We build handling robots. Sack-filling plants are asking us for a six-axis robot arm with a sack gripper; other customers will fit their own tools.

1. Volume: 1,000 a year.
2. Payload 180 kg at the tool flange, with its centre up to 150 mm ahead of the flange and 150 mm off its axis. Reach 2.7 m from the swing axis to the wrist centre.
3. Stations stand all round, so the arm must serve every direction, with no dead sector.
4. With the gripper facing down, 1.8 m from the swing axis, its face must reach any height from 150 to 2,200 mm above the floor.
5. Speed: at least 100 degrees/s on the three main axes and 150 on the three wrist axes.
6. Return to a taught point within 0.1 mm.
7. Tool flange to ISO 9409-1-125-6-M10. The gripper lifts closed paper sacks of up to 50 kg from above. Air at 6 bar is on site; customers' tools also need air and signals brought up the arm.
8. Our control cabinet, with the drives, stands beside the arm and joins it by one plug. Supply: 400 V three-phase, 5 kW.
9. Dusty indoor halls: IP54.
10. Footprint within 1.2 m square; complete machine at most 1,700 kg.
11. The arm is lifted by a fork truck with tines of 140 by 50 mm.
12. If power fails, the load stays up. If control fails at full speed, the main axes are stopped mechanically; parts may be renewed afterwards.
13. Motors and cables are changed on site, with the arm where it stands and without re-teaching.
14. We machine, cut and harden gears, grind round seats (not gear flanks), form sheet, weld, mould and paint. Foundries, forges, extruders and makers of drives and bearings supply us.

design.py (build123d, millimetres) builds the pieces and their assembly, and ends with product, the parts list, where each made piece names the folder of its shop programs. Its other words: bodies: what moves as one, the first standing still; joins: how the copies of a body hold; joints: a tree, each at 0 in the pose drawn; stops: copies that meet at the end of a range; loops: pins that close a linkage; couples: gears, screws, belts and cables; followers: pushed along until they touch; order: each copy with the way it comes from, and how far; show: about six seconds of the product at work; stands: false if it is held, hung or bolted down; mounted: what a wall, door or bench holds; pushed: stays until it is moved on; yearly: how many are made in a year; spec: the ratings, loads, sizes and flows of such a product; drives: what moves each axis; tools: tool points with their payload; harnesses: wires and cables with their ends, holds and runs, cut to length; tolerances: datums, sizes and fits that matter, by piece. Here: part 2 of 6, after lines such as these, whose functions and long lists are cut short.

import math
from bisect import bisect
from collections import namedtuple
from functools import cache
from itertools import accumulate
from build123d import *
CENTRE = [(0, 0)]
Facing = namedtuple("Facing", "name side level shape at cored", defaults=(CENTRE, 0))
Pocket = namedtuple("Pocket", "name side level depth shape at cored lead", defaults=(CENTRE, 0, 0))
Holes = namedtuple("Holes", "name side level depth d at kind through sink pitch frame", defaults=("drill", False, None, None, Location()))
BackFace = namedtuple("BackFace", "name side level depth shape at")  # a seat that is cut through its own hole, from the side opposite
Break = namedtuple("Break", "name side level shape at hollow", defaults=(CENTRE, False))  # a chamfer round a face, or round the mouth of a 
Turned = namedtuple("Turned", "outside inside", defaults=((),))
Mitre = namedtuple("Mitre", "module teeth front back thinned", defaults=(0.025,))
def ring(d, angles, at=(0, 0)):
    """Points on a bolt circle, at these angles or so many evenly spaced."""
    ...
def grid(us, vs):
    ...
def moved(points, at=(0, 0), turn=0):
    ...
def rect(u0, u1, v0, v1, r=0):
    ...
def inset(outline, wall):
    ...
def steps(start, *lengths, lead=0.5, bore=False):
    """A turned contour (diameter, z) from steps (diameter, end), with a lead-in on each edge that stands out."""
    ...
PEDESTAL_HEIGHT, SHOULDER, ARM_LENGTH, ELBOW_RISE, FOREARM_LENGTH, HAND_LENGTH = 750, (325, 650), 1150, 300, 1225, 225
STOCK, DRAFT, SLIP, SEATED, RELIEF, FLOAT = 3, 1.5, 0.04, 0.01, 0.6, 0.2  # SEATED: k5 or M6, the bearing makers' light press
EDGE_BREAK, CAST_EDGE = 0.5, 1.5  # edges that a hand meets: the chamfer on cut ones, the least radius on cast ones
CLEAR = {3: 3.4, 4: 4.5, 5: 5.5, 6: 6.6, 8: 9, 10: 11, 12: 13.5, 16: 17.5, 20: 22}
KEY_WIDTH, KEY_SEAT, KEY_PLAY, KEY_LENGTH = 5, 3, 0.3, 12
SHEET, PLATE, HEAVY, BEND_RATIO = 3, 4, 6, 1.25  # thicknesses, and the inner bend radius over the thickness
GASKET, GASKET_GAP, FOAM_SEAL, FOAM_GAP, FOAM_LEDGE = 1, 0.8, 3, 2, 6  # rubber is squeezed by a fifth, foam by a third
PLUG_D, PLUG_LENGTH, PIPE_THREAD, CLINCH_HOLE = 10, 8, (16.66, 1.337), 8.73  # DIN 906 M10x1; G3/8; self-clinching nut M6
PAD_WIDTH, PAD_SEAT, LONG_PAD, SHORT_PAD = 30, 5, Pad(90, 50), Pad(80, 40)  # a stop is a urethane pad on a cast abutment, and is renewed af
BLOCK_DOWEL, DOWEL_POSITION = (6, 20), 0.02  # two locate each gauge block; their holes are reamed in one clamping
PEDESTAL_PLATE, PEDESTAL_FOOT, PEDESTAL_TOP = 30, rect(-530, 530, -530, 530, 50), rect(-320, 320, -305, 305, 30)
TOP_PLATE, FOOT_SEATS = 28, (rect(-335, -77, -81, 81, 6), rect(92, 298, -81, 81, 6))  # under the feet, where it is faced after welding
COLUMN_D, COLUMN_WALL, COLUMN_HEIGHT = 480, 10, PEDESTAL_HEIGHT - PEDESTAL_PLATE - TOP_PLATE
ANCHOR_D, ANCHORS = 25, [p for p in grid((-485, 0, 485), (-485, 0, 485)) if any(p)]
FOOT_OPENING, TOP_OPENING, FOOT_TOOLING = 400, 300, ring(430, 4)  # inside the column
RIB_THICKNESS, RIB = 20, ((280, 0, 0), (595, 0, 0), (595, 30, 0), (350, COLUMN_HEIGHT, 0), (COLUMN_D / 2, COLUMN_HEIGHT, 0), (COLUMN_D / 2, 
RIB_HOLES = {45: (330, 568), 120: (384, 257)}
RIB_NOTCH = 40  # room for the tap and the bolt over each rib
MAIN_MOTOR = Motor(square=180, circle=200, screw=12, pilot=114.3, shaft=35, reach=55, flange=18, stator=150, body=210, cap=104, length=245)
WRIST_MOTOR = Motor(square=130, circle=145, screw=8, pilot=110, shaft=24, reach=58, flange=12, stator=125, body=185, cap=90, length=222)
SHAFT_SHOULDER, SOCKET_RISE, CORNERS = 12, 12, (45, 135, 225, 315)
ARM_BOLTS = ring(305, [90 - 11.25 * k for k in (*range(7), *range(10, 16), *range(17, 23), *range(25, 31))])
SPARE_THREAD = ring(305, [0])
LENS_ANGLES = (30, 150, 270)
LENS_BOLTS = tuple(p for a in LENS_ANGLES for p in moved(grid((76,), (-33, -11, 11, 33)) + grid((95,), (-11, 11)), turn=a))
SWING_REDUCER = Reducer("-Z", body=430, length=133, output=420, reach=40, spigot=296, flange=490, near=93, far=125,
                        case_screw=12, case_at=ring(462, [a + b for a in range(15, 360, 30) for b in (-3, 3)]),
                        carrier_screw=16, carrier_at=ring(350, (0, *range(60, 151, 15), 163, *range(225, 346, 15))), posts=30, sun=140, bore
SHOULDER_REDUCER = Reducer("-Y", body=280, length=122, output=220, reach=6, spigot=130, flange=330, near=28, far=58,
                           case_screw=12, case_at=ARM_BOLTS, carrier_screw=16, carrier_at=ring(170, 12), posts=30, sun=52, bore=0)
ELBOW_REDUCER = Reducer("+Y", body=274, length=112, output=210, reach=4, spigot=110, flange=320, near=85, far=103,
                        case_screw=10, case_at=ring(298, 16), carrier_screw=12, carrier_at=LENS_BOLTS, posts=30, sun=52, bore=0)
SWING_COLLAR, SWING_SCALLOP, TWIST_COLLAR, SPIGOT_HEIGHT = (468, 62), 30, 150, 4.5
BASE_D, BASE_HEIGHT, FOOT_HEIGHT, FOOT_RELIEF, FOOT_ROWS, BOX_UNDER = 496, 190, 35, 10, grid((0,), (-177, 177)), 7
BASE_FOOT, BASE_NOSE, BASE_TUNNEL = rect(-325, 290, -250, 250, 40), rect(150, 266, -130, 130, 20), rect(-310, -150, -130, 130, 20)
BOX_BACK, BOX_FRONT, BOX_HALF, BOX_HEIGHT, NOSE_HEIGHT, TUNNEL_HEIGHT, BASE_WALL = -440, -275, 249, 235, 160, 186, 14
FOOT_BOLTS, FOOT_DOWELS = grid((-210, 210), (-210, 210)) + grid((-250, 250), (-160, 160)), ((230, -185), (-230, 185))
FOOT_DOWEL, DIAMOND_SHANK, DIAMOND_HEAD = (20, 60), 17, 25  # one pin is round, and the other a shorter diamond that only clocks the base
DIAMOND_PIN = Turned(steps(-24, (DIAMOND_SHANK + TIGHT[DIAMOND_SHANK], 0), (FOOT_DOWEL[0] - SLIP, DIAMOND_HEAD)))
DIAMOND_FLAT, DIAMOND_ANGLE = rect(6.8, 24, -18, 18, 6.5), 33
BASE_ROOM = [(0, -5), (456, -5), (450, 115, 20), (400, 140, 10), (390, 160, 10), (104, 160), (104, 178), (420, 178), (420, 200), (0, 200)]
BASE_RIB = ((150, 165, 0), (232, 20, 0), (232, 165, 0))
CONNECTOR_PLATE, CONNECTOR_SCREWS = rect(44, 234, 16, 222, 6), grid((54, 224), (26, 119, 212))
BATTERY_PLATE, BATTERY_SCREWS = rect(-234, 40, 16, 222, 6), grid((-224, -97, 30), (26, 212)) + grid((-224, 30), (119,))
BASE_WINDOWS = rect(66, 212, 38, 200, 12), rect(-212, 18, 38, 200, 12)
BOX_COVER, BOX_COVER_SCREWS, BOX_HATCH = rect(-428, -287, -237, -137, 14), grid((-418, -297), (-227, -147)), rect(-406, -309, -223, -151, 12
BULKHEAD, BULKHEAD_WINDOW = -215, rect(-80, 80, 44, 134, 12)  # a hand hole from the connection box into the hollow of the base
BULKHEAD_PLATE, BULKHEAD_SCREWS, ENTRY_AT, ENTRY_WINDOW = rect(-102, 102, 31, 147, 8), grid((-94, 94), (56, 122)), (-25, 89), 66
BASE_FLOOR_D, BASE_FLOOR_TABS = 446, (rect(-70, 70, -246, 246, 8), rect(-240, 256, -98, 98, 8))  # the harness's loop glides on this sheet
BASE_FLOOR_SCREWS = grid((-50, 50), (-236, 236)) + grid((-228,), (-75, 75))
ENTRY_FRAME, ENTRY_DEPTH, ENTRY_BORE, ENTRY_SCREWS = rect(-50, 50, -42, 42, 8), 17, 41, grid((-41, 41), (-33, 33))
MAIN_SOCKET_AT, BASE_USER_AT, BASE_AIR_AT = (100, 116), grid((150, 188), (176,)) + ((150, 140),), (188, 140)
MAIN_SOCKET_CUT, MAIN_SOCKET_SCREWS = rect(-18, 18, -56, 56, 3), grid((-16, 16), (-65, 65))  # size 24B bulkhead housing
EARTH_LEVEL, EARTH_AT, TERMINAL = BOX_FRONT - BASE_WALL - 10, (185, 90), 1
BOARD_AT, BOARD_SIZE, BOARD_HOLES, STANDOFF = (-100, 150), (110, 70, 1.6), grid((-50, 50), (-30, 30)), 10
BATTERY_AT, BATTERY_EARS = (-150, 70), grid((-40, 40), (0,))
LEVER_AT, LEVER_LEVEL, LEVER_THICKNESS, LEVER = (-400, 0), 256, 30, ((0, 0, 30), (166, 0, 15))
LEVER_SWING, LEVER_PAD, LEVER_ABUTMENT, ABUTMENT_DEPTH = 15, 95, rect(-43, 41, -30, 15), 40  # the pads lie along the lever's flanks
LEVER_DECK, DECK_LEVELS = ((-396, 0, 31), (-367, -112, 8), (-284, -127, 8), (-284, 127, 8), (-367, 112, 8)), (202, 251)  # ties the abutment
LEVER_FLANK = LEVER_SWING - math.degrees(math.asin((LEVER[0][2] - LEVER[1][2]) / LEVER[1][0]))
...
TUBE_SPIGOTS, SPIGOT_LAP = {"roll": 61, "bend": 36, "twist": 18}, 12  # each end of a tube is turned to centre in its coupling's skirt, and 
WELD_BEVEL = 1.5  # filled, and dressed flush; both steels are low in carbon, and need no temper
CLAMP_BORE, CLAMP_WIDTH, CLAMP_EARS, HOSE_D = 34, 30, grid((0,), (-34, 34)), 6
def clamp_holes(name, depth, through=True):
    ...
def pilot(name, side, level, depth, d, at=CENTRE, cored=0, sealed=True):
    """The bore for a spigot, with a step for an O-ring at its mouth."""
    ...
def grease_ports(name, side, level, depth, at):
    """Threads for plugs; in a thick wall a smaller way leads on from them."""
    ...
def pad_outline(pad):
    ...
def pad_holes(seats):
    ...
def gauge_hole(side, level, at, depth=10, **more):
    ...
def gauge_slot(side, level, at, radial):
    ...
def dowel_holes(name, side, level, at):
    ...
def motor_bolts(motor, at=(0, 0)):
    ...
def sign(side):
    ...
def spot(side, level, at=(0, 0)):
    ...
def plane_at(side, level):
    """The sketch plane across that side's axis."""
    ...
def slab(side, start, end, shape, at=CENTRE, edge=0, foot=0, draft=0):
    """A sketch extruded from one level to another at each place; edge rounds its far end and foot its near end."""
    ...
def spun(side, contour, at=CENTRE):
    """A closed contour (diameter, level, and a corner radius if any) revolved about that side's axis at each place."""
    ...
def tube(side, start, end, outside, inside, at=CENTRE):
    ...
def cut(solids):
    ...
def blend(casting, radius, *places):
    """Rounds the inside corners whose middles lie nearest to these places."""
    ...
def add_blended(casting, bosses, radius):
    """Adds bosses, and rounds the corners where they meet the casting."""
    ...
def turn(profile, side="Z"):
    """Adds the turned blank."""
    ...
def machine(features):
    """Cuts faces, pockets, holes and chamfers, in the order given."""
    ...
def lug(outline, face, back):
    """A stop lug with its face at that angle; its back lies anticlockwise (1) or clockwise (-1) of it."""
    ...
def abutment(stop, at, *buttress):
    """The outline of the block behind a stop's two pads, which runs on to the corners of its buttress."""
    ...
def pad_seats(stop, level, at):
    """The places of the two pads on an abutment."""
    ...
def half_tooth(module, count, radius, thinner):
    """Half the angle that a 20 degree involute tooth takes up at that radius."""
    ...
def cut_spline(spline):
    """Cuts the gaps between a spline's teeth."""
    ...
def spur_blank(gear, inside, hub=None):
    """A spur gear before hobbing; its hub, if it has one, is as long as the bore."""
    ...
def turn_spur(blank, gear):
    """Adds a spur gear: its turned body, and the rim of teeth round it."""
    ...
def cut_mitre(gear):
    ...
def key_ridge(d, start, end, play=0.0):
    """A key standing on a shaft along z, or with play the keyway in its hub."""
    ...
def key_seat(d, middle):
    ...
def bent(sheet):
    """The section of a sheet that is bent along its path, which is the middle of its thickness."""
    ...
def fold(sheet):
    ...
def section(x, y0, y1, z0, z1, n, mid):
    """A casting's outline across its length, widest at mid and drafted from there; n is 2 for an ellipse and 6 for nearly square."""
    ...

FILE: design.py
def even(rows, count):
    """Rows at even steps, on curves that pass through the given ones without overshooting."""
    gaps = [math.hypot(b[0] - a[0], max(abs(v - u) for u, v in zip(a[1:5], b[1:5]))) for a, b in zip(rows, rows[1:])]
    rates = [[(v - u) / h for u, v in zip(a, b)] for a, b, h in zip(rows, rows[1:], gaps)]
    slopes = [rates[0], *([2 * p * q / (p + q) if p * q > 0 else 0 for p, q in zip(a, b)] for a, b in zip(rates, rates[1:])), rates[-1]]
    for i in range(count):
        s, k = i * sum(gaps) / (count - 1), 0
        while k < len(gaps) - 1 and s > gaps[k]:
            s, k = s - gaps[k], k + 1
        t, h = s / gaps[k], gaps[k]
        yield [(1 + 2 * t) * (1 - t) ** 2 * a + t * (1 - t) ** 2 * h * p + t * t * (3 - 2 * t) * b + t * t * (t - 1) * h * q for a, b, p, q in zip(rows[k], rows[k + 1], slopes[k], slopes[k + 1])]


def flowing(rows, mid, count=14):
    """A smooth body along z through rows (z, x0, x1, y0, y1, fullness), widest at y = mid."""
    return Solid.make_loft([Plane((0, 0, 0), (0, 0, 1), (0, 1, 0)) * section(*row, mid) for row in even(rows, count)])


# ================================================================ Pedestal
PEDESTAL_TOP_CUTS = [Holes("tooling holes", "+Z", PEDESTAL_PLATE, PEDESTAL_PLATE, CLEAR[8], ring(380, 4), through=True),
                     *(Pocket("foot seats", "+Z", PEDESTAL_PLATE, PEDESTAL_PLATE - TOP_PLATE, shape, FOOT_ROWS) for shape in FOOT_SEATS),
                     Break("upper edge", "+Z", PEDESTAL_PLATE, PEDESTAL_TOP), Break("lower edge", "-Z", 0, PEDESTAL_TOP),
                     Holes("robot bolts", "+Z", TOP_PLATE, TOP_PLATE, 20, FOOT_BOLTS, "tap", True),
                     *(Holes("robot dowels", "+Z", TOP_PLATE, TOP_PLATE, d, [at], "ream", True) for d, at in zip((FOOT_DOWEL[0], DIAMOND_SHANK), FOOT_DOWELS))]
DIAMOND_CUTS = [Pocket("flats", "+Z", DIAMOND_HEAD, DIAMOND_HEAD + 0.5, moved(DIAMOND_FLAT, turn=side + hand * DIAMOND_ANGLE)) for side, hand in grid((0, 180), (-1, 1))]


def pedestal_foot_blank():
    with BuildPart() as plate:
        add(slab("Z", 0, PEDESTAL_PLATE, PEDESTAL_FOOT))
        cut(slab("Z", 0, PEDESTAL_PLATE, FOOT_OPENING))
    return plate.part


def make_pedestal_foot():
    with BuildPart() as plate:
        add(pedestal_foot_blank())
        machine(PEDESTAL_FOOT_CUTS)
    return plate.part


PEDESTAL_FOOT_CUTS = [Holes("anchors", "+Z", PEDESTAL_PLATE, PEDESTAL_PLATE, ANCHOR_D, ANCHORS, through=True),
                      Holes("tooling holes", "+Z", PEDESTAL_PLATE, PEDESTAL_PLATE, CLEAR[8], FOOT_TOOLING, through=True),
                      Break("upper edge", "+Z", PEDESTAL_PLATE, PEDESTAL_FOOT), Break("anchor mouths", "+Z", PEDESTAL_PLATE, ANCHOR_D, ANCHORS, hollow=True)]
RIB_CUTS = [edge for side, level in (("+Z", RIB_THICKNESS), ("-Z", 0))
            for edge in (Break("outline", side, level, RIB), *(Break("hole", side, level, d, [at], hollow=True) for d, at in RIB_HOLES.items()))]


def pedestal_top_blank():
    with BuildPart() as plate:
        add(slab("Z", 0, PEDESTAL_PLATE, PEDESTAL_TOP))
        cut(slab("Z", 0, PEDESTAL_PLATE, TOP_OPENING))
    return plate.part


def make_diamond_pin():
    """Its head is cut away along x, which points at the round pin."""
    return turned_piece(DIAMOND_PIN, DIAMOND_CUTS)


def make_pedestal_top():
    with BuildPart() as plate:
        add(pedestal_top_blank())
        machine(PEDESTAL_TOP_CUTS)
    return plate.part


def make_pedestal_column():
    with BuildPart() as column:
        add(tube("Z", 0, COLUMN_HEIGHT, COLUMN_D, COLUMN_D - 2 * COLUMN_WALL))
    return column.part


def pedestal_rib_blank():
    with BuildPart() as rib:
        add(slab("Z", 0, RIB_THICKNESS, RIB))
        for d, at in RIB_HOLES.items():
            cut(slab("Z", 0, RIB_THICKNESS, d, [at]))
        cut(slab("Z", 0, RIB_THICKNESS, RIB_NOTCH, [(math.hypot(*FOOT_BOLTS[0]), COLUMN_HEIGHT)]))
    return rib.part


@cache
def make_pedestal_rib():
    with BuildPart() as rib:
        add(pedestal_rib_blank())
        machine(RIB_CUTS)
    return rib.part


# ================================================================ Base
LEVER_SEATS = [Pos(*LEVER_AT, LEVER_LEVEL + LEVER_THICKNESS / 2) * Rot(0, 0, hand * LEVER_FLANK) * Pos(LEVER_PAD, hand * (LEVER[0][2] + SHORT_PAD.thickness)) * Rot(0, 0, 90 - 90 * hand) * Rot(90, 0, 0)
               for hand in (-1, 1)]
BASE_TOOLING = grid((243,), (-100, 100)) + grid((-258,), (-45, 45))  # the casting is held by these, which are plugged afterwards
BASE_CUTS = [
    *grease_ports("tooling holes", "+Z", TUNNEL_HEIGHT, 26, BASE_TOOLING[2:]),
    *grease_ports("tooling holes", "+Z", NOSE_HEIGHT + 1, 27, BASE_TOOLING[:2]),
    *grease_ports("tooling holes", "-Z", FOOT_RELIEF, 14, BASE_TOOLING[2:]),
    Facing("feet", "-Z", 0, rect(-326, 291, -74, 74), FOOT_ROWS), Break("feet", "-Z", 0, BASE_FOOT),
    Facing("reducer face", "+Z", BASE_HEIGHT, BASE_D, cored=420),
    *pilot("reducer pilot", "+Z", BASE_HEIGHT, 9, SWING_REDUCER.body, cored=420),
    Pocket("seal seat", "+Z", 178, 12, 120, cored=104, lead=1),
    Holes("reducer screws", "+Z", BASE_HEIGHT, 30, 12, SWING_REDUCER.case_at, "tap"),
    Holes("foot bolts", "-Z", 0, FOOT_HEIGHT + 2, CLEAR[20], FOOT_BOLTS, through=True),
    Holes("washer seats", "+Z", FOOT_HEIGHT + 12, 12, 40, FOOT_BOLTS, "spot face"),
    Holes("foot dowels", "-Z", 0, FOOT_HEIGHT + 2, FOOT_DOWEL[0], FOOT_DOWELS, "ream", True),
    Pocket("pivot boss", "+Z", LEVER_LEVEL + STOCK, STOCK, 62, [LEVER_AT]),
    Pocket("pivot socket", "+Z", LEVER_LEVEL, PIVOT_SOCKET, PIVOT_D, [LEVER_AT]),
    Holes("lever pivot", "+Z", LEVER_LEVEL - PIVOT_SOCKET, LEVER_LEVEL - PIVOT_SOCKET - DECK_LEVELS[0], 12, [LEVER_AT], "tap", True),
    *pad_holes(LEVER_SEATS),
    Pocket("zero block seat", "+Z", BASE_HEIGHT + STOCK, STOCK, rect(-16.5, 36, -38, 38, 10), [ZERO_BLOCK_AT]),
    Holes("zero block", "+Z", BASE_HEIGHT, 16, 8, moved(ZERO_SCREWS, ZERO_BLOCK_AT), "tap"),
    dowel_holes("zero block dowels", "+Z", BASE_HEIGHT, moved(ZERO_DOWELS, ZERO_BLOCK_AT)),
    Holes("box cover", "+Z", BOX_HEIGHT, 11, 5, BOX_COVER_SCREWS, "tap"),
    Holes("floor", "-Z", FOOT_RELIEF, 11, 5, BASE_FLOOR_SCREWS, "tap"),
    Holes("rear plates", "-X", BOX_BACK, 12, 6, CONNECTOR_SCREWS + BATTERY_SCREWS, "tap"),
    Holes("earth", "-X", EARTH_LEVEL, 15, 6, [EARTH_AT], "tap"),
    *grease_ports("grease ports", "+Y", BASE_D / 2 - 2, 37, [(0, 181.5)]),
    Holes("bulkhead plate", "-X", BULKHEAD, 11, 5, BULKHEAD_SCREWS, "tap")]


@cache
def base_room():
    with BuildPart() as room:
        add(spun("Z", BASE_ROOM))
        cut([Rot(0, 0, a) * slab("Y", -7, 7, BASE_RIB)[0] for a in (45, 90, 135, 225, 270, 315)])
        add(slab("X", BOX_BACK + 18, BOX_FRONT - BASE_WALL, rect(BASE_WALL - BOX_HALF, BOX_HALF - BASE_WALL, BOX_UNDER + BASE_WALL, BOX_HEIGHT - BASE_WALL, 10)))
        cut(slab("X", BULKHEAD - 20, BULKHEAD + BASE_WALL, rect(-140, 140, -10, 150)))
        add(slab("X", BOX_FRONT - 20, BULKHEAD, rect(-110, 110, 24, TUNNEL_HEIGHT - 18, 12)))
        add(slab("X", BULKHEAD - 1, BULKHEAD + 40, BULKHEAD_WINDOW) + slab("X", BULKHEAD - 1, BULKHEAD + FOAM_GAP, inset(BULKHEAD_WINDOW, -FOAM_LEDGE)))
        cut(slab("X", BOX_BACK, BOX_FRONT, rect(-140, 140, DECK_LEVELS[0], BOX_HEIGHT + 20, 16)))
        add(slab("Z", BOX_HEIGHT - 20, BOX_HEIGHT + 5, BOX_HATCH) + slab("Z", BOX_HEIGHT - FOAM_GAP, BOX_HEIGHT + 5, inset(BOX_HATCH, -FOAM_LEDGE)))
        add(slab("Z", -5, NOSE_HEIGHT - 18, rect(170, 250, -110, 110, 12)))
        for window in BASE_WINDOWS:
            add(slab("X", BOX_BACK - 5, BOX_BACK + 20, window) + slab("X", BOX_BACK - 5, BOX_BACK + FOAM_GAP, inset(window, -FOAM_LEDGE)))
        cut(slab("X", BOX_FRONT, EARTH_LEVEL, 24, [EARTH_AT]))
    return room.part


@cache
def base_casting():
    with BuildPart() as base:
        add(spun("Z", [(0, FOOT_RELIEF + 2), (BASE_D, FOOT_RELIEF + 2), (BASE_D - 5, BASE_HEIGHT + STOCK), (0, BASE_HEIGHT + STOCK)]))
        add(slab("Z", FOOT_RELIEF + 2, NOSE_HEIGHT, BASE_NOSE, edge=14, draft=1))
        add(slab("Z", FOOT_RELIEF + 2, TUNNEL_HEIGHT, BASE_TUNNEL, edge=8, draft=1))
        with BuildPart() as feet:
            add(slab("Z", -STOCK, FOOT_HEIGHT + 2, BASE_FOOT, edge=8, draft=DRAFT))
            cut(slab("Z", -5, FOOT_RELIEF, rect(-85, 100, -260, 260)))
            cut(slab("Z", -5, FOOT_RELIEF, rect(-330, 300, -105, 105)))
            cut(slab("Z", -5, 50, rect(262, 340, -140, 140, 28)))
        add(slab("Z", BOX_UNDER, BOX_HEIGHT, rect(BOX_BACK, BOX_FRONT, -BOX_HALF, BOX_HALF, 14), edge=12))
        add(slab("Z", *DECK_LEVELS, LEVER_DECK))
        add(slab("Z", BOX_HEIGHT - 2, LEVER_LEVEL + STOCK, 58, [LEVER_AT], draft=DRAFT))
        add([place * slab("Z", 0, -ABUTMENT_DEPTH, LEVER_ABUTMENT, edge=5)[0] for place in LEVER_SEATS])
        add(slab("Z", TUNNEL_HEIGHT - 18, BASE_HEIGHT + STOCK, rect(-25, 24, -29, 29, 4), [ZERO_BLOCK_AT]))
        cut(base_room())
        blend(base, 16, *((x, y, NOSE_HEIGHT / 2) for x, y in ring(BASE_D, (-30, 30))))
        blend(base, 8, *((BOX_FRONT, y, FOOT_HEIGHT) for y in (-180, 180)))
    return base.part


def make_base():
    with BuildPart() as base:
        add(base_casting())
        machine(BASE_CUTS)
    return base.part


CONNECTOR_PLATE_CUTS = [
    Holes("main socket", "-X", -PLATE, PLATE, 4, moved(MAIN_SOCKET_SCREWS, MAIN_SOCKET_AT), "tap", True),
    Holes("user socket", "-X", -PLATE, PLATE, 20, BASE_USER_AT, "tap", True, pitch=1.5),
    Holes("air port", "-X", -PLATE, PLATE, 20, [BASE_AIR_AT], "tap", True, pitch=1.5)]
BATTERY_PLATE_CUTS = [Holes("standoffs and battery", "+X", 0, PLATE, 3, moved(BOARD_HOLES, BOARD_AT) + moved(BATTERY_EARS, BATTERY_AT), "tap", True)]


def make_connector_plate():
    with BuildPart() as plate:
        add(slab("X", -PLATE, 0, CONNECTOR_PLATE))
        cut(slab("X", -PLATE, 0, MAIN_SOCKET_CUT, [MAIN_SOCKET_AT]))
        cut(slab("X", -PLATE, 0, CLEAR[6], CONNECTOR_SCREWS))
        machine(CONNECTOR_PLATE_CUTS)
    return plate.part


def make_battery_plate():
    with BuildPart() as plate:
        add(slab("X", -PLATE, 0, BATTERY_PLATE))
        cut(slab("X", -PLATE, 0, CLEAR[6], BATTERY_SCREWS))
        machine(BATTERY_PLATE_CUTS)
    return plate.part


BULKHEAD_PLATE_CUTS = [Holes("cable entry", "-X", -PLATE, PLATE, 5, moved(ENTRY_SCREWS, ENTRY_AT), "tap", True)]


def make_bulkhead_plate():
    with BuildPart() as plate:
        add(slab("X", -PLATE, 0, BULKHEAD_PLATE))
        cut(slab("X", -PLATE, 0, ENTRY_WINDOW, [ENTRY_AT]) + slab("X", -PLATE, 0, CLEAR[5], BULKHEAD_SCREWS))
        machine(BULKHEAD_PLATE_CUTS)
    return plate.part


def make_box_cover():
    with BuildPart() as cover:
        add(slab("Z", 0, SHEET, BOX_COVER))
        cut(slab("Z", 0, SHEET, CLEAR[5], BOX_COVER_SCREWS))
    return cover.part


def make_base_floor():
    with BuildPart() as floor:
        for shape in (BASE_FLOOR_D, *BASE_FLOOR_TABS):
            add(slab("Z", -SHEET, 0, shape))
        cut(slab("Z", -SHEET, 0, CLEAR[5], BASE_FLOOR_SCREWS))
    return floor.part


def window_gasket(window, side="X"):
    with BuildPart() as gasket:
        add(slab(side, 0, sign(side) * FOAM_SEAL, inset(window, 0.5 - FOAM_LEDGE)))
        cut(slab(side, 0, sign(side) * FOAM_SEAL, inset(window, FOAM_LEDGE)))
    return gasket.part


def make_bulkhead_gasket():
    return window_gasket(BULKHEAD_WINDOW)


def make_box_cover_gasket():
    return window_gasket(BOX_HATCH, "-Z")


def make_connector_gasket():
    return window_gasket(BASE_WINDOWS[0])


def make_battery_gasket():
    return window_gasket(BASE_WINDOWS[1])


def make_encoder_board():
    length, width, thickness = BOARD_SIZE
    with BuildPart() as board:
        add(slab("Z", 0, thickness, rect(-length / 2, length / 2, -width / 2, width / 2)))
        cut(slab("Z", 0, thickness, 3.2, BOARD_HOLES))
    return board.part


LEVER_CUTS = [Pocket("eye face", "+Z", LEVER_THICKNESS, LEVER_THICKNESS - LEVER_EYE, 64),
              Pocket("pivot bore", "+Z", LEVER_EYE, LEVER_EYE + 0.5, PIVOT_D, lead=0.5)]
DOG_CUTS = [Facing("back", "+Z", DOG_HEIGHT, inset(DOG_HEAD, -1)),
            Pocket("tenon", "+Z", DOG_HEIGHT, DOG_SLOT + 4, rect(-48, 48, -10.5, 10.5, 10), grid((0,), (-DOG_HALF - 10.5, DOG_HALF + 10.5))),
            Holes("screws", "-Z", DOG_STEM, DOG_HEIGHT - DOG_STEM, CLEAR[16], DOG_SCREWS, through=True, sink=(26, DOG_HEIGHT - DOG_STEM - DOG_GRIP))]
ZERO_CUTS = [gauge_slot("+Z", ZERO_HEIGHT, ZERO_PIN, *moved([ZERO_PIN], ZERO_BLOCK_AT)), Holes("screws", "+Z", ZERO_HEIGHT, ZERO_HEIGHT, CLEAR[8], ZERO_SCREWS, through=True, sink=(15, 12)),
             dowel_holes("dowels", "-Z", 0, ZERO_DOWELS)]


def make_stop_lever():
    with BuildPart() as lever:
        add(slab("Z", 0, LEVER_THICKNESS, LEVER))
        machine(LEVER_CUTS)
    return lever.part


def make_lever_pivot():
    with BuildPart() as pivot:
        turn(PIVOT)
    return pivot.part


def make_zero_block():
    with BuildPart() as block:
        add(slab("Z", 0, ZERO_HEIGHT, ZERO_BLOCK))
        machine(ZERO_CUTS)
    return block.part


def dog_casting():
    with BuildPart() as dog:
        add(slab("Z", DOG_STEM, DOG_HEIGHT + STOCK, DOG_HEAD))
        add_blended(dog, slab("Z", 0, DOG_STEM + 5, DOG), 3)
    return dog.part


def make_stop_dog():
    with BuildPart() as dog:
        add(dog_casting())
        machine(DOG_CUTS)
    return dog.part


# ================================================================ Turret
SHOULDER_SEATS = pad_seats(SHOULDER_STOP, sum(LUG_LEVELS) / 2, SHOULDER)
TURRET_TOOLING = {"Z": grid((230, 270), (-150, -85)) + grid((305,), (-85, -50)) + grid((-260, -225), (-155, 80)),  # drains and vents
                  "Y": ring(238, [a + b for a in (0, 90, 180, 270) for b in (-25, 25)], SHOULDER)}  # clear of the grease inlet
TURRET_CUTS = [
    Holes("vents", "-Z", FLOOR_UNDER, FLOOR_TOP - FLOOR_UNDER, 6.6, TURRET_TOOLING["Z"], through=True),
    Holes("vents", "-Y", CHEEK_FACE + 3, 40, 6.6, TURRET_TOOLING["Y"], through=True),
    Facing("swing seat", "-Z", TURRET_SEAT, SWING_REDUCER.output + 2, cored=288),
    *pilot("swing pilot", "-Z", TURRET_SEAT, 5, SWING_REDUCER.spigot, cored=288),
    Holes("swing screws", "-Z", TURRET_SEAT, FLOOR_TOP - TURRET_SEAT, CLEAR[16], SWING_REDUCER.carrier_at, through=True),
    Pocket("stop dog", "-Z", FLOOR_UNDER, DOG_SLOT, rect(-41, 41, -DOG_HALF - FLOAT, DOG_HALF + FLOAT, 6), [DOG_AT]),
    Holes("stop dog", "-Z", FLOOR_UNDER + DOG_SLOT, FLOOR_TOP - FLOOR_UNDER - DOG_SLOT, 16, moved(DOG_SCREWS, DOG_AT), "tap", True),
    BackFace("screw seats", "-Z", SCREW_SEAT, 5, 26, SWING_REDUCER.carrier_at),
    gauge_hole("-Z", FLOOR_UNDER, moved([ZERO_PIN], ZERO_BLOCK_AT), FLOOR_TOP + 1 - FLOOR_UNDER, through=True),
    Facing("swing motor face", "+Z", SWING_MOTOR_LEVEL, rect(-92, 92, -92, 92), [SWING_MOTOR_AT]),
    *pilot("swing motor pilot", "+Z", SWING_MOTOR_LEVEL, 8, MAIN_MOTOR.pilot, [SWING_MOTOR_AT], 106),
    Holes("swing motor screws", "+Z", SWING_MOTOR_LEVEL, 26, 12, motor_bolts(MAIN_MOTOR, SWING_MOTOR_AT), "tap"),
    Pocket("sleeve bore", "-Z", GEAR_ROOF, 12, SLEEVE_BORE, cored=98),
    BackFace("sleeve seat", "-Z", FLOOR_TOP, 5, 142, CENTRE),
    BackFace("pinion room", "-Z", FLOOR_UNDER, 8, 125, ring(264, [SWING_MOTOR_ANGLE])),
    Holes("sleeve screws", "+Z", FLOOR_TOP, FLOOR_TOP - GEAR_ROOF, 6, SLEEVE_SCREWS, "tap", True),
    Holes("hood screws", "+Z", FLOOR_TOP, FLOOR_TOP - GEAR_ROOF, 6, HOOD_SCREWS, "tap", True),

    Pocket("mark block seat", "+Z", MARK_SEAT + STOCK, STOCK, inset(MARK_BLOCK, -10)),
    Holes("mark block", "+Z", MARK_SEAT, 18, 8, MARK_SCREWS, "tap"),
    dowel_holes("mark block dowels", "+Z", MARK_SEAT, MARK_DOWELS),
    Pocket("shoulder seat", "-Y", CHEEK_FACE - STOCK, STOCK, 226, [SHOULDER], 106),
    *pilot("shoulder pilot", "-Y", CHEEK_FACE, 5, SHOULDER_REDUCER.spigot, [SHOULDER], 106),
    Pocket("balancer boss", "-Y", PIN_FACE - STOCK, STOCK, 102, [LOWER_EYE], 40),
    Pocket("balancer pin", "-Y", PIN_FACE, PIN_DEPTH + 1, PIN_D, [LOWER_EYE], 40, 1),
    *pad_holes(SHOULDER_SEATS),
    Pocket("shoulder motor face", "+Y", MOTOR_FACE + STOCK, STOCK, rect(-92, 92, -92, 92, 14), [SHOULDER], 106),
    *pilot("shoulder motor pilot", "+Y", MOTOR_FACE, 8, MAIN_MOTOR.pilot, [SHOULDER], 106),
    Holes("shoulder screws", "+Y", MOTOR_FACE + STOCK, MOTOR_FACE + STOCK - CHEEK_FACE, CLEAR[16], moved(SHOULDER_REDUCER.carrier_at, SHOULDER), through=True, sink=(26, 20)),
    Holes("shoulder motor screws", "+Y", MOTOR_FACE, 26, 12, motor_bolts(MAIN_MOTOR, SHOULDER), "tap"),
    Holes("accessories", "+Y", WING_PAD_LEVEL, 24, 12, WING_PADS, "tap"),
    *(Holes("forklift brackets", side, level, 36, 20, [p for at in FORKLIFT_AT for p in moved(FORKLIFT_BOLTS, at)], "tap") for side, level in FORKLIFT_SIDES.items()),
    Holes("side guard", "-Y", FLOOR_SIDE, 14, 6, GUARD_SCREWS, "tap"),
    Holes("harness post", "-X", FLOOR_BACK, 14, 6, moved(POST_SCREWS, TURRET_POST[1]), "tap"),
    *grease_ports("grease ports", "-X", FLOOR_BACK, 64, [(-18, 342)]),
    *(port._replace(frame=Pos(spot("Y", SHOULDER_INLET_LEVEL, SHOULDER)) * Rot(0, SHOULDER_INLET_TURN, 0)) for port in grease_ports("grease ports", "-X", -CHEEK_D / 2, 118, CENTRE)),
    clamp_holes("wing", 12, False)]


def wing(rows, side):
    return flowing([(z, rear, front, side, far, n) for z, rear, front, far, n in rows], side)


@cache
def turret_casting():
    with BuildPart() as turret:
        add(wing(WING, WING_SIDE))
        with BuildPart(mode=Mode.SUBTRACT):  # the wing is a shell, open toward the swing axis
            add(wing(WING_ROOM, WING_SIDE - 1))
            cut(slab("Y", 90, 270, MOTOR_WELL + 36, [SHOULDER]))
            cut(slab("Y", 90, 270, rect(-146, -114, 495, 640, 8)))
            cut(slab("Y", WING_PAD_LEVEL - 32, 270, ((0, -25, 16), (0, 25, 16)), WING_BOSSES))
        add(slab("Y", WING_PAD_LEVEL - 24, WING_PAD_LEVEL, rect(-14, 14, -38, 38, 12), WING_BOSSES))
        with BuildPart() as cheek:
            add(slab("Y", CHEEK_FACE + 3, 142, CHEEK_D, [SHOULDER], edge=16, foot=4))
            add(slab("Y", CHEEK_FACE + 3, 112, CHEEK_NECK))
            add(slab("Z", 790, MARK_SEAT + STOCK, MARK_BLOCK))
            add(slab("Y", CHEEK_FACE - STOCK, CHEEK_FACE + 4, 222, [SHOULDER]))
            add(spun("Y", [(0, PIN_FACE - STOCK), (96, PIN_FACE - STOCK), (98, PIN_FACE + 2), (BOSS_D, PIN_FACE + 2, 5), (BOSS_D, -70), (BOSS_D - 10, -62), (BOSS_D - 8, 90), (0, 90)], [LOWER_EYE]))
            add(slab("Z", FLOOR_UNDER, FLOOR_TOP, FLOOR, edge=4))
            add([slab("Y", start, FORKLIFT_SIDES["+Y"], FORKLIFT_PAD, [at])[0] for start, at in zip((170, 60), FORKLIFT_AT)])
            add(slab("Z", TURRET_SEAT - STOCK, FLOOR_UNDER + 2, 2 * -FLOOR_SIDE - 2) + slab("Z", TURRET_SEAT - STOCK, FLOOR_UNDER + 2, 80, [SWING_MOTOR_AT]))
            add(slab("Z", FLOOR_TOP - 2, FLOOR_TOP + 2, 136))
            add(slab("Z", FLOOR_TOP - 2, SWING_MOTOR_LEVEL + STOCK, rect(-91, 91, -91, 91, 16), [SWING_MOTOR_AT]))
        cut(spun("Y", [(0, 50), (106, 50), (106, MOTOR_FACE + STOCK), (MOTOR_WELL, MOTOR_FACE + STOCK, 4), (MOTOR_WELL + 8, 280), (0, 280)], [SHOULDER]))
        cut(spun("Z", [(0, 300), (290, 300), (290, GEAR_ROOF), (98, GEAR_ROOF), (98, 358), (115, 370), (0, 370)]))  # flared as a lead-in for the sleeve's O-ring
        cut(spun("Z", [(0, FLOOR_UNDER + 8), (130, FLOOR_UNDER + 8, 5), (130, 372, 5), (106, 372), (106, 400), (0, 400)], [SWING_MOTOR_AT]))
        cut(slab("Y", 200, 270, WING_PORT_D, [WING_PORT]))
        blend(turret, 5, spot("Y", CHEEK_FACE + 3, ring(BOSS_D - 8, [30], LOWER_EYE)[0]), (SWING_MOTOR_AT[0], SWING_MOTOR_AT[1] - 91, FLOOR_TOP))
        add(slab("Y", CHEEK_FACE + 4, LUG_LEVELS[0] - 2, abutment(SHOULDER_STOP, SHOULDER, *SHOULDER_BUTTRESS)))
        cut(SHOULDER_SEATS[1] * slab("Z", 0, LONG_PAD.thickness, inset(pad_outline(LONG_PAD), -4))[0])  # the front pad lies in a hollow of the boss
        cut(spun("Y", [(0, -100), (40, -100), (40, PIN_FACE + PIN_DEPTH), (76, PIN_FACE + PIN_DEPTH, 10), (76, 125), (0, 125)], [LOWER_EYE]))
        cut(slab("Z", 300, 370, ((0, -16, 20), (0, 16, 20)), [(LOWER_EYE[0] + 22, 25)]))  # core hole under the boss
        cut(slab("Z", FLOOR_TOP, SWING_MOTOR_LEVEL + STOCK, 32, sorted(SWING_REDUCER.carrier_at, key=lambda p: math.dist(p, SWING_MOTOR_AT))[:2]))  # two screws lie under the motor
    return turret.part


def make_turret():
    with BuildPart() as turret:
        add(turret_casting())
        machine(TURRET_CUTS)
    return turret.part


CENTRE_GEAR_BLANK = spur_blank(CENTRE_GEAR, steps(SPIGOT_HEIGHT + 1, (SWING_REDUCER.sun, 8), (SWING_REDUCER.bore, CENTRE_GEAR.end), bore=True), hub=150)
CENTRE_GEAR_CUTS = [Holes("grease ways", "+Z", CENTRE_GEAR.end, 20, 8, ring(220, CORNERS), through=True),
                    Holes("screws", "+Z", CENTRE_GEAR.end, 28, CLEAR[8], CENTRE_GEAR_SCREWS, through=True, sink=(14, 10))]
SLEEVE_CUTS = [Holes("screws", "+Z", 6, 6, CLEAR[6], SLEEVE_SCREWS, through=True)]
MARK_CUTS = [Holes("screws", "+Z", MARK_HEIGHT, MARK_HEIGHT, CLEAR[8], MARK_SCREWS, through=True, sink=(15, 9)),
             Holes("dowels", "+Z", MARK_HEIGHT, MARK_HEIGHT, BLOCK_DOWEL[0], MARK_DOWELS, "ream", True),
             gauge_hole("+Y", MARK_BLOCK[2][1], [(SHOULDER[0], MARK_PIN)], MARK_BLOCK[2][1] - MARK_BLOCK[0][1], through=True)]


def make_centre_gear():
    with BuildPart() as gear:
        turn_spur(CENTRE_GEAR_BLANK, CENTRE_GEAR)
        machine(CENTRE_GEAR_CUTS)
    return gear.part


def pinion_end(gear, motor):
    return max(gear.end, motor.reach + 2)


def pinion_blank(gear, motor):
    """A motor pinion, measured from the motor's flange: its hub covers the whole shaft, and stops on the shoulder."""
    return spur_blank(gear, steps(SHAFT_SHOULDER, (motor.shaft, pinion_end(gear, motor)), bore=True), hub=motor.shaft + 15)


def keyed_gear(blank, gear, bore):
    with BuildPart() as wheel:
        if isinstance(gear, Mitre):
            turn(blank)
            cut_mitre(gear)
        else:
            turn_spur(blank, gear)
        cut(key_ridge(bore, blank.outside[0][1], blank.outside[-1][1], play=KEY_PLAY))
    return wheel.part


def make_swing_pinion():
    return keyed_gear(pinion_blank(SWING_PINION, MAIN_MOTOR), SWING_PINION, MAIN_MOTOR.shaft)


def make_cable_sleeve():
    with BuildPart() as sleeve:
        turn(SLEEVE)
        machine(SLEEVE_CUTS)
    return sleeve.part


def make_sleeve_liner():
    (low, high), (flange, under) = LINER_ENDS, LINER_FLANGE
    with BuildPart() as liner:
        add(spun("Z", [*steps(low, (LINER_D, under), (flange, high)), (LINER_BORE, high, LINER_MOUTHS[1]), (LINER_BORE, low, LINER_MOUTHS[0])]))
    return liner.part


def make_mark_block():
    with BuildPart() as block:
        add(slab("Z", 0, MARK_HEIGHT, MARK_BLOCK))
        machine(MARK_CUTS)
    return block.part


FORKLIFT_CUTS = [Facing("foot", "+Y", 0, rect(-62, 62, -24, 24)),
                 Holes("bolts", "+Y", 0, 24, CLEAR[20], FORKLIFT_BOLTS, through=True)]


@cache
def forklift_casting():
    half = FORKLIFT_WIDTH / 2
    with BuildPart() as bracket:
        add(slab("X", -half, half, FORKLIFT_FRAME))
        cut(slab("X", -half, half, FORKLIFT_WINDOW))
        fillet([e for f in bracket.faces().filter_by(Axis.X) if abs(f.center().X) > 1 for e in f.edges()], 5)
        with BuildPart():
            add(slab("X", -14, 14, FORKLIFT_EYE, edge=6, foot=6))
            cut(slab("X", -14, 14, FORKLIFT_EYE_HOLE))
        add(slab("X", -16, 16, FORKLIFT_WEB, edge=5, foot=5))
        cut(slab("X", -16, 16, 34, [(-115, -4)]))
        add(slab("Y", STOCK, -24, rect(-61, 61, -23, 23, 12), edge=3))
        blend(bracket, 5, *((x, y, z) for x in (-15, 15) for y, z in ((-190, 41), (-229, 157))))
    return bracket.part


@cache
def make_forklift_bracket():
    with BuildPart() as bracket:
        add(forklift_casting())
        machine(FORKLIFT_CUTS)
    return bracket.part


SIDE_GUARD_CUTS = [clamp_holes("guard rear", HEAVY), clamp_holes("guard front", HEAVY)]
SIDE_GUARD_EDGES = [Break("outer face", "-Y", FLOOR_SIDE - HEAVY, SIDE_GUARD), Break("inner face", "+Y", FLOOR_SIDE, SIDE_GUARD)]
POST_CUTS = [Holes("harness clamp", "+X", 0, HEAVY, 6, moved(CLAMP_EARS, POST_CLAMP), "tap", True)]


def make_cable_hood():
    with BuildPart() as hood:
        fold(HOOD)
        cut(slab("X", 90, 150, rect(HOOD.start - 10, -100, 340, 400, 6)))  # clears the swing screws
        cut(slab("Z", FLOOR_TOP, FLOOR_TOP + PLATE, CLEAR[6], HOOD_SCREWS))
    return hood.part


def side_guard_blank():
    with BuildPart() as guard:
        add(slab("Y", FLOOR_SIDE, FLOOR_SIDE - HEAVY, SIDE_GUARD))
        cut(slab("Y", FLOOR_SIDE, FLOOR_SIDE - HEAVY, CLEAR[6], GUARD_SCREWS + GUARD_TIES))
    return guard.part


def make_side_guard():
    with BuildPart() as guard:
        add(side_guard_blank())
        machine(SIDE_GUARD_CUTS + SIDE_GUARD_EDGES)
    return guard.part


@cache
def make_harness_post():
    with BuildPart() as post:
        add(slab("X", -HEAVY, 0, POST))
        cut(slab("X", -HEAVY, 0, CLEAR[6], POST_SCREWS))
        machine(POST_CUTS)
    return post.part


# ================================================================ Lower arm
ELBOW_AT = (0, ARM_LENGTH)
ELBOW_SEATS, ELBOW_ABUTMENT = pad_seats(ELBOW_STOP, sum(ELBOW_STOP_LEVELS) / 2, ELBOW_AT), abutment(ELBOW_STOP, ELBOW_AT, *ELBOW_BUTTRESS)
FLANGE_SEAT = CHEEK_FACE - SHOULDER_REDUCER.far
ARM_CUTS = [
    *grease_ports("grease ports", "-Y", -82, 26, ARM_PLUGS),
    Holes("tooling holes", "-Y", LUG_LEVELS[0], LUG_LEVELS[1] - LUG_LEVELS[0], CLEAR[8], LUG_HOLES, through=True),
    *grease_ports("tooling holes", "-Y", -82, 26, ARM_TOOLING),
    Facing("shoulder rim", "+Y", SHOULDER_RIM, 356, cored=326),
    Pocket("shoulder flange seat", "+Y", SHOULDER_RIM, SHOULDER_RIM - FLANGE_SEAT, SHOULDER_REDUCER.flange + 2, cored=274, lead=1),
    *pilot("shoulder pilot", "+Y", FLANGE_SEAT, 13, SHOULDER_REDUCER.body, cored=274),
    Facing("elbow rim", "+Y", ELBOW_RIM, 302, [ELBOW_AT], 272),
    Break("shoulder rim", "+Y", SHOULDER_RIM, SHOULDER_HUB[-2][0]), Break("elbow rim", "+Y", ELBOW_RIM, ELBOW_HUB[-2][0], [ELBOW_AT]),
    Pocket("elbow recess", "+Y", ELBOW_RIM, ELBOW_RIM - ELBOW_SEAT - 1, ELBOW_REDUCER.body + 4, [ELBOW_AT], 268),
    Pocket("elbow seat", "+Y", ELBOW_SEAT + STOCK, STOCK, 220, [ELBOW_AT], 104),
    *pilot("elbow pilot", "+Y", ELBOW_SEAT, 5, ELBOW_REDUCER.spigot, [ELBOW_AT], 104),
    *pad_holes(ELBOW_SEATS),
    gauge_hole("+Y", ELBOW_STOP_LEVELS[1], moved([ELBOW_PIN], ELBOW_AT)),
    gauge_slot("+Y", 64, ARM_GAUGE, ARM_GAUGE),
    *(Pocket("core cover seat", side, level, SHEET, CORE_COVER_D + 1, [at], CORE_HOLE_D) for side, level, at in CORE_HOLES),
    Pocket("shoulder screw heads", "-Y", -84, ARM_BOLT_SEAT + 84, 21, ARM_BOLTS + SPARE_THREAD),
    Holes("lifting thread", "-Y", ARM_BOLT_SEAT, 24, 12, SPARE_THREAD, "tap"),
    *(Pocket("elbow screw pocket", "-Y", -108, LENS_FLOOR + 108, moved(LENS, turn=a), [ELBOW_AT]) for a in LENS_ANGLES),
    Pocket("balancer boss", "-Y", PIN_FACE - STOCK, STOCK, 104, [UPPER_EYE], 40),
    Pocket("balancer pin", "-Y", PIN_FACE, PIN_DEPTH + 1, PIN_D, [UPPER_EYE], 40, 1),
    Holes("shoulder screws", "-Y", ARM_BOLT_SEAT, FLANGE_SEAT - ARM_BOLT_SEAT, CLEAR[12], ARM_BOLTS, through=True),
    Holes("elbow screws", "-Y", LENS_FLOOR, ELBOW_SEAT - LENS_FLOOR, CLEAR[12], moved(LENS_BOLTS, ELBOW_AT), through=True),
    *(Holes("core cover screws", side, level - sign(side) * SHEET, 10, 4, moved(CORE_SCREWS, at), "tap") for side, level, at in CORE_HOLES)]


@cache
def arm_skin():
    with BuildPart() as arm:
        add(flowing(ARM_ROWS, ARM_PARTING, 40))
        add(spun("Y", SHOULDER_HUB))
        add(spun("Y", ELBOW_HUB, [ELBOW_AT]))
        for face, back in zip(LUG_ANGLES, (1, -1)):
            add(slab("Y", *LUG_LEVELS, lug(LUG, face, back), edge=CAST_EDGE, foot=CAST_EDGE))
        add(slab("Y", -66, PIN_FACE - STOCK, 124, [UPPER_EYE], draft=22))
        add_blended(arm, slab("Y", ARM_PARTING - 12, ELBOW_STOP_LEVELS[1], ELBOW_ABUTMENT, edge=CAST_EDGE), 10)
        for side, level, at in CORE_HOLES:
            add(slab("Y", level - sign(side) * 16, level, 160, [at], draft=30))
    return arm.part


@cache
def arm_room():
    with BuildPart() as room:
        add(flowing([(z, x0 + ARM_WALL, x1 - ARM_WALL, y0 + ARM_WALL, y1 - ARM_WALL - 2, n) for z, x0, x1, y0, y1, n in ARM_ROWS], ARM_PARTING, 40))
        cut(slab("Y", -150, 150, 350))
        cut(slab("Y", -150, 150, 306, [ELBOW_AT]))
        cut(slab("Y", -150, PIN_FACE + PIN_DEPTH, 100, [UPPER_EYE]))
        cut(slab("Y", ARM_PARTING - 12, ELBOW_STOP_LEVELS[1], ELBOW_ABUTMENT))
        cut(slab("Y", -150, 150, ELBOW_WEB))
        for side, level, at in CORE_HOLES:
            add(slab("Y", ARM_PARTING, level + sign(side) * 10, CORE_HOLE_D, [at]))
    return room.part


@cache
def arm_casting():
    with BuildPart() as arm:
        add(arm_skin())
        cut(arm_room())
        cut(spun("Y", [(0, -58), (284, -58, 3), (284, -2), (274, -2), (274, FLANGE_SEAT + STOCK), (326, FLANGE_SEAT + STOCK), (326, 80), (0, 80)]))
        cut(spun("Y", [(0, -56), (104, -56, 6), (104, ELBOW_SEAT + STOCK), (216, ELBOW_SEAT + STOCK), (222, -48, 6), (268, -44, 10), (272, 60), (0, 60)], [ELBOW_AT]))
        cut(slab("Y", -110, PIN_FACE + PIN_DEPTH + 2, 40, [UPPER_EYE]))
        cut([slab("Y", -125, LENS_FLOOR - STOCK, moved(inset(LENS, STOCK), turn=a), [ELBOW_AT])[0] for a in LENS_ANGLES])
    return arm.part


def make_lower_arm():
    with BuildPart() as arm:
        add(arm_casting())
        machine(ARM_CUTS)
    return arm.part


@cache
def make_core_cover():
    with BuildPart() as cover:
        add(slab("Z", -SHEET, 0, CORE_COVER_D))
        cut(slab("Z", -SHEET, 0, CLEAR[4], CORE_SCREWS))
    return cover.part


GUIDE_NUTS = clamp_holes("guide low", PLATE).at + clamp_holes("guide high", PLATE).at
GUIDE_CUTS = [Break("lips", "-Y", GUIDE_LIP, rect(-PLATE / 2, PLATE / 2, GUIDE.start, GUIDE.end), grid((-GUIDE_HALF, GUIDE_HALF), (0,))),
              Break("lower end", "-Z", GUIDE.start, bent(GUIDE)), Break("upper end", "+Z", GUIDE.end, bent(GUIDE))]


def cable_guide_blank():
    with BuildPart() as guide:
        fold(GUIDE)
        cut(slab("Y", GUIDE_FACE, GUIDE_FACE + PLATE, CLEAR[8], moved(PIN_SCREWS, UPPER_EYE)))
        cut(slab("Y", GUIDE_FACE, GUIDE_FACE + PLATE, CLINCH_HOLE, GUIDE_NUTS))
    return guide.part


def make_cable_guide():
    with BuildPart() as guide:
        add(cable_guide_blank())
        machine(GUIDE_CUTS)
    return guide.part


# ================================================================ Balancer
EYE_CUTS = [Facing("inner face", "+Y", EYE_HALF, EYE_D + 2, cored=72),
            Pocket("seal seat", "+Y", EYE_HALF, 8, 80, cored=72, lead=1),
            Facing("cap face", "-Y", -EYE_HALF, EYE_D + 2, cored=72),
            Pocket("bearing seat", "-Y", -EYE_HALF, EYE_HALF + EYE_SEAT, 90 - SEATED, cored=72, lead=1),
            Holes("cap screws", "-Y", -EYE_HALF, 12, 5, CAP_SCREWS, "tap"),
            Facing("neck", "+Z", EYE_NECK, rect(-54, 54, -46, 46)),
            Holes("gas spring stud", "+Z", EYE_NECK, 30, 24, CENTRE, "tap", pitch=2),
            *grease_ports("grease ports", "-X", -EYE_D / 2, 28, CENTRE), *grease_ports("grease ports", "+X", EYE_D / 2 - 0.5, 36, [(24, 0)])]  # in at the bearing's groove, out beside it
PIN_CUTS = [Holes("end screws", "+Z", 64.5, 22, 8, PIN_SCREWS, "tap")]
ROD_TUBE_CUTS = [Holes("screws", "-X", -ROD_TUBE_D / 2, 3, CLEAR[5], grid((0,), (12, 28)), through=True)]
CAP_CUTS = [Holes("screws", "+Z", 9, 9, CLEAR[5], CAP_SCREWS, through=True, sink=(10, 5))]
PIN_PLATE_CUTS, GUIDE_POST_CUTS = ([Holes("screws", "+Z", p.outside[-1][1], p.outside[-1][1], CLEAR[8], PIN_SCREWS, through=True)] for p in (PIN_PLATE, GUIDE_POST))


@cache
def eye_casting():
    half = EYE_HALF + STOCK
    with BuildPart() as eye:
        add(spun("Y", [(0, -half), (EYE_D - 3, -half, 9), (EYE_D, 0), (EYE_D - 3, half, 9), (0, half)]))
        add(slab("Z", 20, EYE_NECK + STOCK, rect(-52, 52, -44, 44, 22)))
        cut(slab("Y", -half, half, 72))
    return eye.part


@cache
def make_balancer_eye():
    with BuildPart() as eye:
        add(eye_casting())
        machine(EYE_CUTS)
    return eye.part


def turned_piece(blank, cuts):
    with BuildPart() as piece:
        turn(blank)
        machine(cuts)
    return piece.part


@cache
def make_balancer_pin():
    return turned_piece(BALANCER_PIN, PIN_CUTS)


def make_lower_eye_cap():
    return turned_piece(LOWER_CAP, CAP_CUTS)


def make_upper_eye_cap():
    return turned_piece(UPPER_CAP, CAP_CUTS)


def make_pin_plate():
    return turned_piece(PIN_PLATE, PIN_PLATE_CUTS)


def make_guide_post():
    return turned_piece(GUIDE_POST, GUIDE_POST_CUTS)


def make_rod_tube():
    return turned_piece(ROD_TUBE, ROD_TUBE_CUTS)


# ================================================================ Elbow
ELBOW_FLANGE_SEAT = ELBOW_SEAT + ELBOW_REDUCER.far
HEAD_PLUGS, HEAD_SIDE = ((272, 385), (272, 215)), -136  # grease ports on the near side
ELBOW_PADS, ELBOW_PLUGS = grid((222, 266), (258, 298)), ring(212, 4)
WRIST_MOTOR_BOLTS = sorted((p for at in WRIST_MOTOR_AT.values() for p in motor_bolts(WRIST_MOTOR, at)), key=lambda p: math.dist(p, FOREARM_AXIS))
ELBOW_CUTS = [
    Facing("rim", "-Y", ELBOW_FACE, 352, cored=316), Break("rim", "-Y", ELBOW_FACE, ELBOW_RIM_D),
    Pocket("reducer flange seat", "-Y", ELBOW_FACE, ELBOW_FLANGE_SEAT - ELBOW_FACE, ELBOW_REDUCER.flange + 4, cored=266, lead=1),
    *pilot("reducer pilot", "-Y", ELBOW_FLANGE_SEAT, 10, ELBOW_REDUCER.body, cored=266),
    Holes("reducer screws", "-Y", ELBOW_FLANGE_SEAT, 28, 10, ELBOW_REDUCER.case_at, "tap"),
    *grease_ports("grease ports", "-Y", HEAD_SIDE, 76, HEAD_PLUGS),
    *grease_ports("grease vent", "+Z", ELBOW_RISE + HEAD_SECTIONS[1][1] / 2, 32, [(222, 0)]),
    Pocket("elbow motor face", "+Y", MOTOR_FACE + STOCK, STOCK, rect(-92, 92, -92, 92, 14), cored=106),
    *pilot("elbow motor pilot", "+Y", MOTOR_FACE, 8, MAIN_MOTOR.pilot, cored=106),
    Holes("elbow motor screws", "+Y", MOTOR_FACE, 20, 12, motor_bolts(MAIN_MOTOR), "tap", True),
    Pocket("service plate seat", "+Y", SERVICE_LEVEL + STOCK, STOCK, inset(SERVICE_PLATE, -3), [SERVICE_AT]),
    Break("service plate seat", "+Y", SERVICE_LEVEL, SERVICE_BOSS, [SERVICE_AT]),
    Holes("service plate", "+Y", SERVICE_LEVEL, 11, 5, moved(SERVICE_SCREWS, SERVICE_AT), "tap"),
    Holes("accessories", "+Y", SERVICE_LEVEL, 16, 8, ELBOW_PADS, "tap"),
    gauge_hole("+Y", GAUGE_EAR[1], [ELBOW_PIN], GAUGE_EAR[1] - GAUGE_EAR[0], through=True),
    *grease_ports("reducer grease ports", "+Y", MOTOR_FACE + STOCK, 23, ELBOW_PLUGS),
    Facing("forearm face", "+X", HEAD_FRONT, HEAD_RING + 2, [FOREARM_AXIS], 122), Break("forearm face", "+X", HEAD_FRONT, HEAD_RING, [FOREARM_AXIS]),
    *pilot("gear carrier bore", "+X", HEAD_FRONT, 29, 130, [FOREARM_AXIS], 122),
    Holes("forearm screws", "+X", HEAD_FRONT, 26, 10, moved(FOREARM_SCREWS, FOREARM_AXIS), "tap"),
    Holes("gear carrier screws", "+X", HEAD_FRONT, 16, 6, moved(GEAR_CARRIER_SCREWS, FOREARM_AXIS), "tap"),
    Pocket("wrist motor faces", "-X", HEAD_BACK - STOCK, STOCK, rect(-67, 67, -67, 67, 12), list(WRIST_MOTOR_AT.values()), 102),
    *pilot("wrist motor pilots", "-X", HEAD_BACK, 8, WRIST_MOTOR.pilot, list(WRIST_MOTOR_AT.values()), 102),
    Holes("outer wrist motor screws", "-X", HEAD_BACK, 18, 8, WRIST_MOTOR_BOLTS[3:], "tap"),
    Holes("inner wrist motor screws", "-X", HEAD_BACK, HEAD_WALL, 8, WRIST_MOTOR_BOLTS[:3], "tap", True),
    Holes("harness post", "-X", ELBOW_POST[0], 14, 6, moved(POST_SCREWS, ELBOW_POST[1]), "tap")]

@cache
def elbow_room():
    with BuildPart() as room:
        add(slab("Y", ELBOW_FACE + 18, ELBOW_FAR - HEAD_WALL, inset(ELBOW_OUTLINE, HEAD_WALL), edge=12, foot=8, draft=DRAFT))
        cut(slab("Y", 0, 220, 338))
        cut(slab("X", 150, 330, rect(0, 146, 156, 460, 40)))
        cut(slab("Y", ELBOW_FAR - 24, ELBOW_FAR, 22, ELBOW_PADS))
        add(slab("Y", 170, ELBOW_FAR + 10, SERVICE_WINDOW, [SERVICE_AT]))
        add(slab("X", 160, 215, SERVICE_ENTRY_D, [SERVICE_ENTRY]))
        add(spun("X", [(0, HEAD_BACK + HEAD_WALL), (216, HEAD_BACK + HEAD_WALL), (216, 290, 10), (122, 290), (122, 330), (0, 330)], [FOREARM_AXIS]))
        add(slab("X", HEAD_BACK + HEAD_WALL, 272, 100, ring(2 * math.dist(FOREARM_AXIS, WRIST_MOTOR_AT["roll"]), CORNERS, FOREARM_AXIS), edge=24))
        add(slab("X", HEAD_BACK - 10, HEAD_BACK + HEAD_WALL + 1, 102, WRIST_MOTOR_AT.values()))
    return room.part


def head_blend():
    """A hollow-flanked cone on the near face, cut back to that face's outline."""
    foot, across = ELBOW_FACE + 2.5, HEAD_BLEND_D + 2 * HEAD_BLEND + 2
    with BuildPart(mode=Mode.PRIVATE) as cone:
        add(spun("Y", [(0, foot + 4), (across, foot + 4), (across, foot), (HEAD_BLEND_D, foot, HEAD_BLEND), (HEAD_BLEND_D, 0), (0, 0)], [HEAD_BLEND_AT]))
        add(slab("Y", 0, ELBOW_FAR, inset(ELBOW_OUTLINE, 1)), mode=Mode.INTERSECT)
    return cone.part


@cache
def elbow_casting():
    with BuildPart() as housing:
        for level, across, radius in HEAD_SECTIONS:
            with BuildSketch(plane_at("X", level)):
                with Locations(FOREARM_AXIS):
                    RectangleRounded(across, across, radius)
        loft()
        add(slab("X", HEAD_BACK - STOCK, 196, HEAD_PLATE, [FOREARM_AXIS], edge=5, foot=CAST_EDGE))
        add(slab("X", 280, HEAD_FRONT + STOCK, HEAD_RING, [FOREARM_AXIS]))
        for level in HEAD_RIBS:
            add(slab("Z", 380, HEAD_TOP, rect(level - 8, level + 8, -78, 78, 6), edge=3))
        add(slab("Y", -90, HEAD_SIDE, 32, HEAD_PLUGS, edge=3))
        add(slab("Y", ELBOW_FACE + 2, ELBOW_FAR, ELBOW_OUTLINE, edge=18, foot=3, draft=DRAFT))
        add(head_blend())
        add(slab("Y", ELBOW_FACE - STOCK, ELBOW_FACE + 10, ELBOW_RIM_D))
        add(slab("Y", ELBOW_FAR - 15, SERVICE_LEVEL + STOCK, SERVICE_BOSS, [SERVICE_AT]))
        for face, back in zip(ELBOW_LUGS, (1, -1)):
            add(slab("Y", *ELBOW_STOP_LEVELS, lug(ELBOW_LUG, face, back), edge=CAST_EDGE, foot=CAST_EDGE))
        add(slab("Y", *GAUGE_EAR, ((0.76 * ELBOW_PIN[0], 0.76 * ELBOW_PIN[1], 22), (*ELBOW_PIN, 12)), edge=CAST_EDGE, foot=CAST_EDGE))
        add(slab("X", -130, ELBOW_POST[0], rect(-32, 32, -16, 16, 6), [ELBOW_POST[1]]))
        add(slab("Y", ELBOW_FAR - 10, SERVICE_LEVEL, ((0, 0, 11), (0, ELBOW_PADS[1][1] - ELBOW_PADS[0][1], 11)), ELBOW_PADS[::2], edge=2))
        cut(slab("Y", ELBOW_FACE, ELBOW_FACE + 4, CORE_MARK_D, [CORE_MARK]))
        cut(elbow_room())
        cut(spun("Y", [(0, 30), (316, 30), (316, ELBOW_FLANGE_SEAT - STOCK), (266, ELBOW_FLANGE_SEAT - STOCK), (266, 88), (106, 88), (106, MOTOR_FACE + STOCK),
                       (296, MOTOR_FACE + STOCK, 8), (304, 220), (0, 220)]))
    return housing.part


def make_elbow_housing():
    with BuildPart() as housing:
        add(elbow_casting())
        machine(ELBOW_CUTS)
    return housing.part


def wheel_blank(axis):
    wheel = WHEELS[axis]
    return spur_blank(wheel, steps(wheel.start, (WHEEL_BORES[axis], wheel.end), bore=True))


def spindle_cuts(axis):
    return [key_seat(WHEEL_BORES[axis], (WHEELS[axis].start + WHEELS[axis].end) / 2)]


def wrist_pinion(axis):
    return keyed_gear(pinion_blank(PINIONS[axis], WRIST_MOTOR), PINIONS[axis], WRIST_MOTOR.shaft)


def wheel(axis):
    return keyed_gear(wheel_blank(axis), WHEELS[axis], WHEEL_BORES[axis])


def spindle(axis):
    with BuildPart() as shaft:
        turn(SPINDLES[axis])
        cut_spline(SPLINES[axis])
        machine(spindle_cuts(axis))
    return shaft.part


def spline_socket(axis):
    """The corners of the broached spline in a coupling."""
    spline = SPLINES[axis]
    pitch = spline.module * spline.teeth / 2
    flank = [(pitch + h, math.degrees(half_tooth(spline.module, spline.teeth, pitch + h, 0))) for h in (-1.1, -0.45, -0.15, 0.2, 0.6, 1.05)]
    tooth = [(r, -a) for r, a in flank] + flank[::-1]
    return [ring(2 * r, [360 * k / spline.teeth + a])[0] for k in range(spline.teeth) for r, a in tooth]


def tube_length(axis):
    """From shoulder to shoulder."""
    return TUBES[axis][3] - TUBES[axis][2] - 2 * (TUBE_FLOAT + COUPLING)


def tube_end(axis):
    """The contour of a tube's spigot, up to its shoulder at 0."""
    spigot = TUBE_SPIGOTS[axis] - SLIP
    return [(spigot - 1, -SPIGOT_LAP), (spigot, 0.5 - SPIGOT_LAP), (spigot, 0), (TUBES[axis][0], 0)]


def drive_tube(axis):
    outside = tube_end(axis) + [(d, tube_length(axis) - z) for d, z in tube_end(axis)[::-1]]
    return turned_piece(Turned(outside, [(TUBES[axis][1], outside[k][1]) for k in (0, -1)]), [])


def coupling_blank(axis):
    """A coupling from its weld at 0 to the mouth of its spline."""
    (outside, bore, _, _), skirt, step = TUBES[axis], TUBE_SPIGOTS[axis], COUPLING - COUPLING_SPLINE
    return Turned([(outside - 2 * WELD_BEVEL, 0), (outside, WELD_BEVEL), (outside, COUPLING - 0.5), (outside - 1, COUPLING)],
                  [(skirt + 0.4, 0), (skirt, 0.2), (skirt, step), (bore, step), (bore, COUPLING - SPLINE_LEAD), (bore + 2 * SPLINE_LEAD, COUPLING)])


@cache
def make_coupling(axis):
    with BuildPart() as coupling:
        turn(coupling_blank(axis))
        with BuildSketch():
            Polygon(*spline_socket(axis), align=None)
        extrude(amount=COUPLING, mode=Mode.SUBTRACT)
    return coupling.part


def make_roll_pinion():
    return wrist_pinion("roll")


def make_bend_pinion():
    return wrist_pinion("bend")


def make_twist_pinion():
    return wrist_pinion("twist")


def make_roll_wheel():
    return wheel("roll")


def make_bend_wheel():
    return wheel("bend")


def make_twist_wheel():
    return wheel("twist")


def make_roll_spindle():
    return spindle("roll")


def make_bend_spindle():
    return spindle("bend")


def make_twist_spindle():
    return spindle("twist")


def make_roll_tube():
    return drive_tube("roll")


def make_bend_tube():
    return drive_tube("bend")


def make_twist_tube():
    return drive_tube("twist")


GEAR_CARRIER_CUTS = [Holes("screws", "+Z", 326, 8, CLEAR[6], GEAR_CARRIER_SCREWS, through=True)]
SERVICE_PLATE_CUTS = [Holes("user sockets", "+Y", PLATE, PLATE, 20, SERVICE_SOCKETS, "tap", True, pitch=1.5),
                      Holes("air port", "+Y", PLATE, PLATE, 20, [SERVICE_AIR], "tap", True, pitch=1.5)]
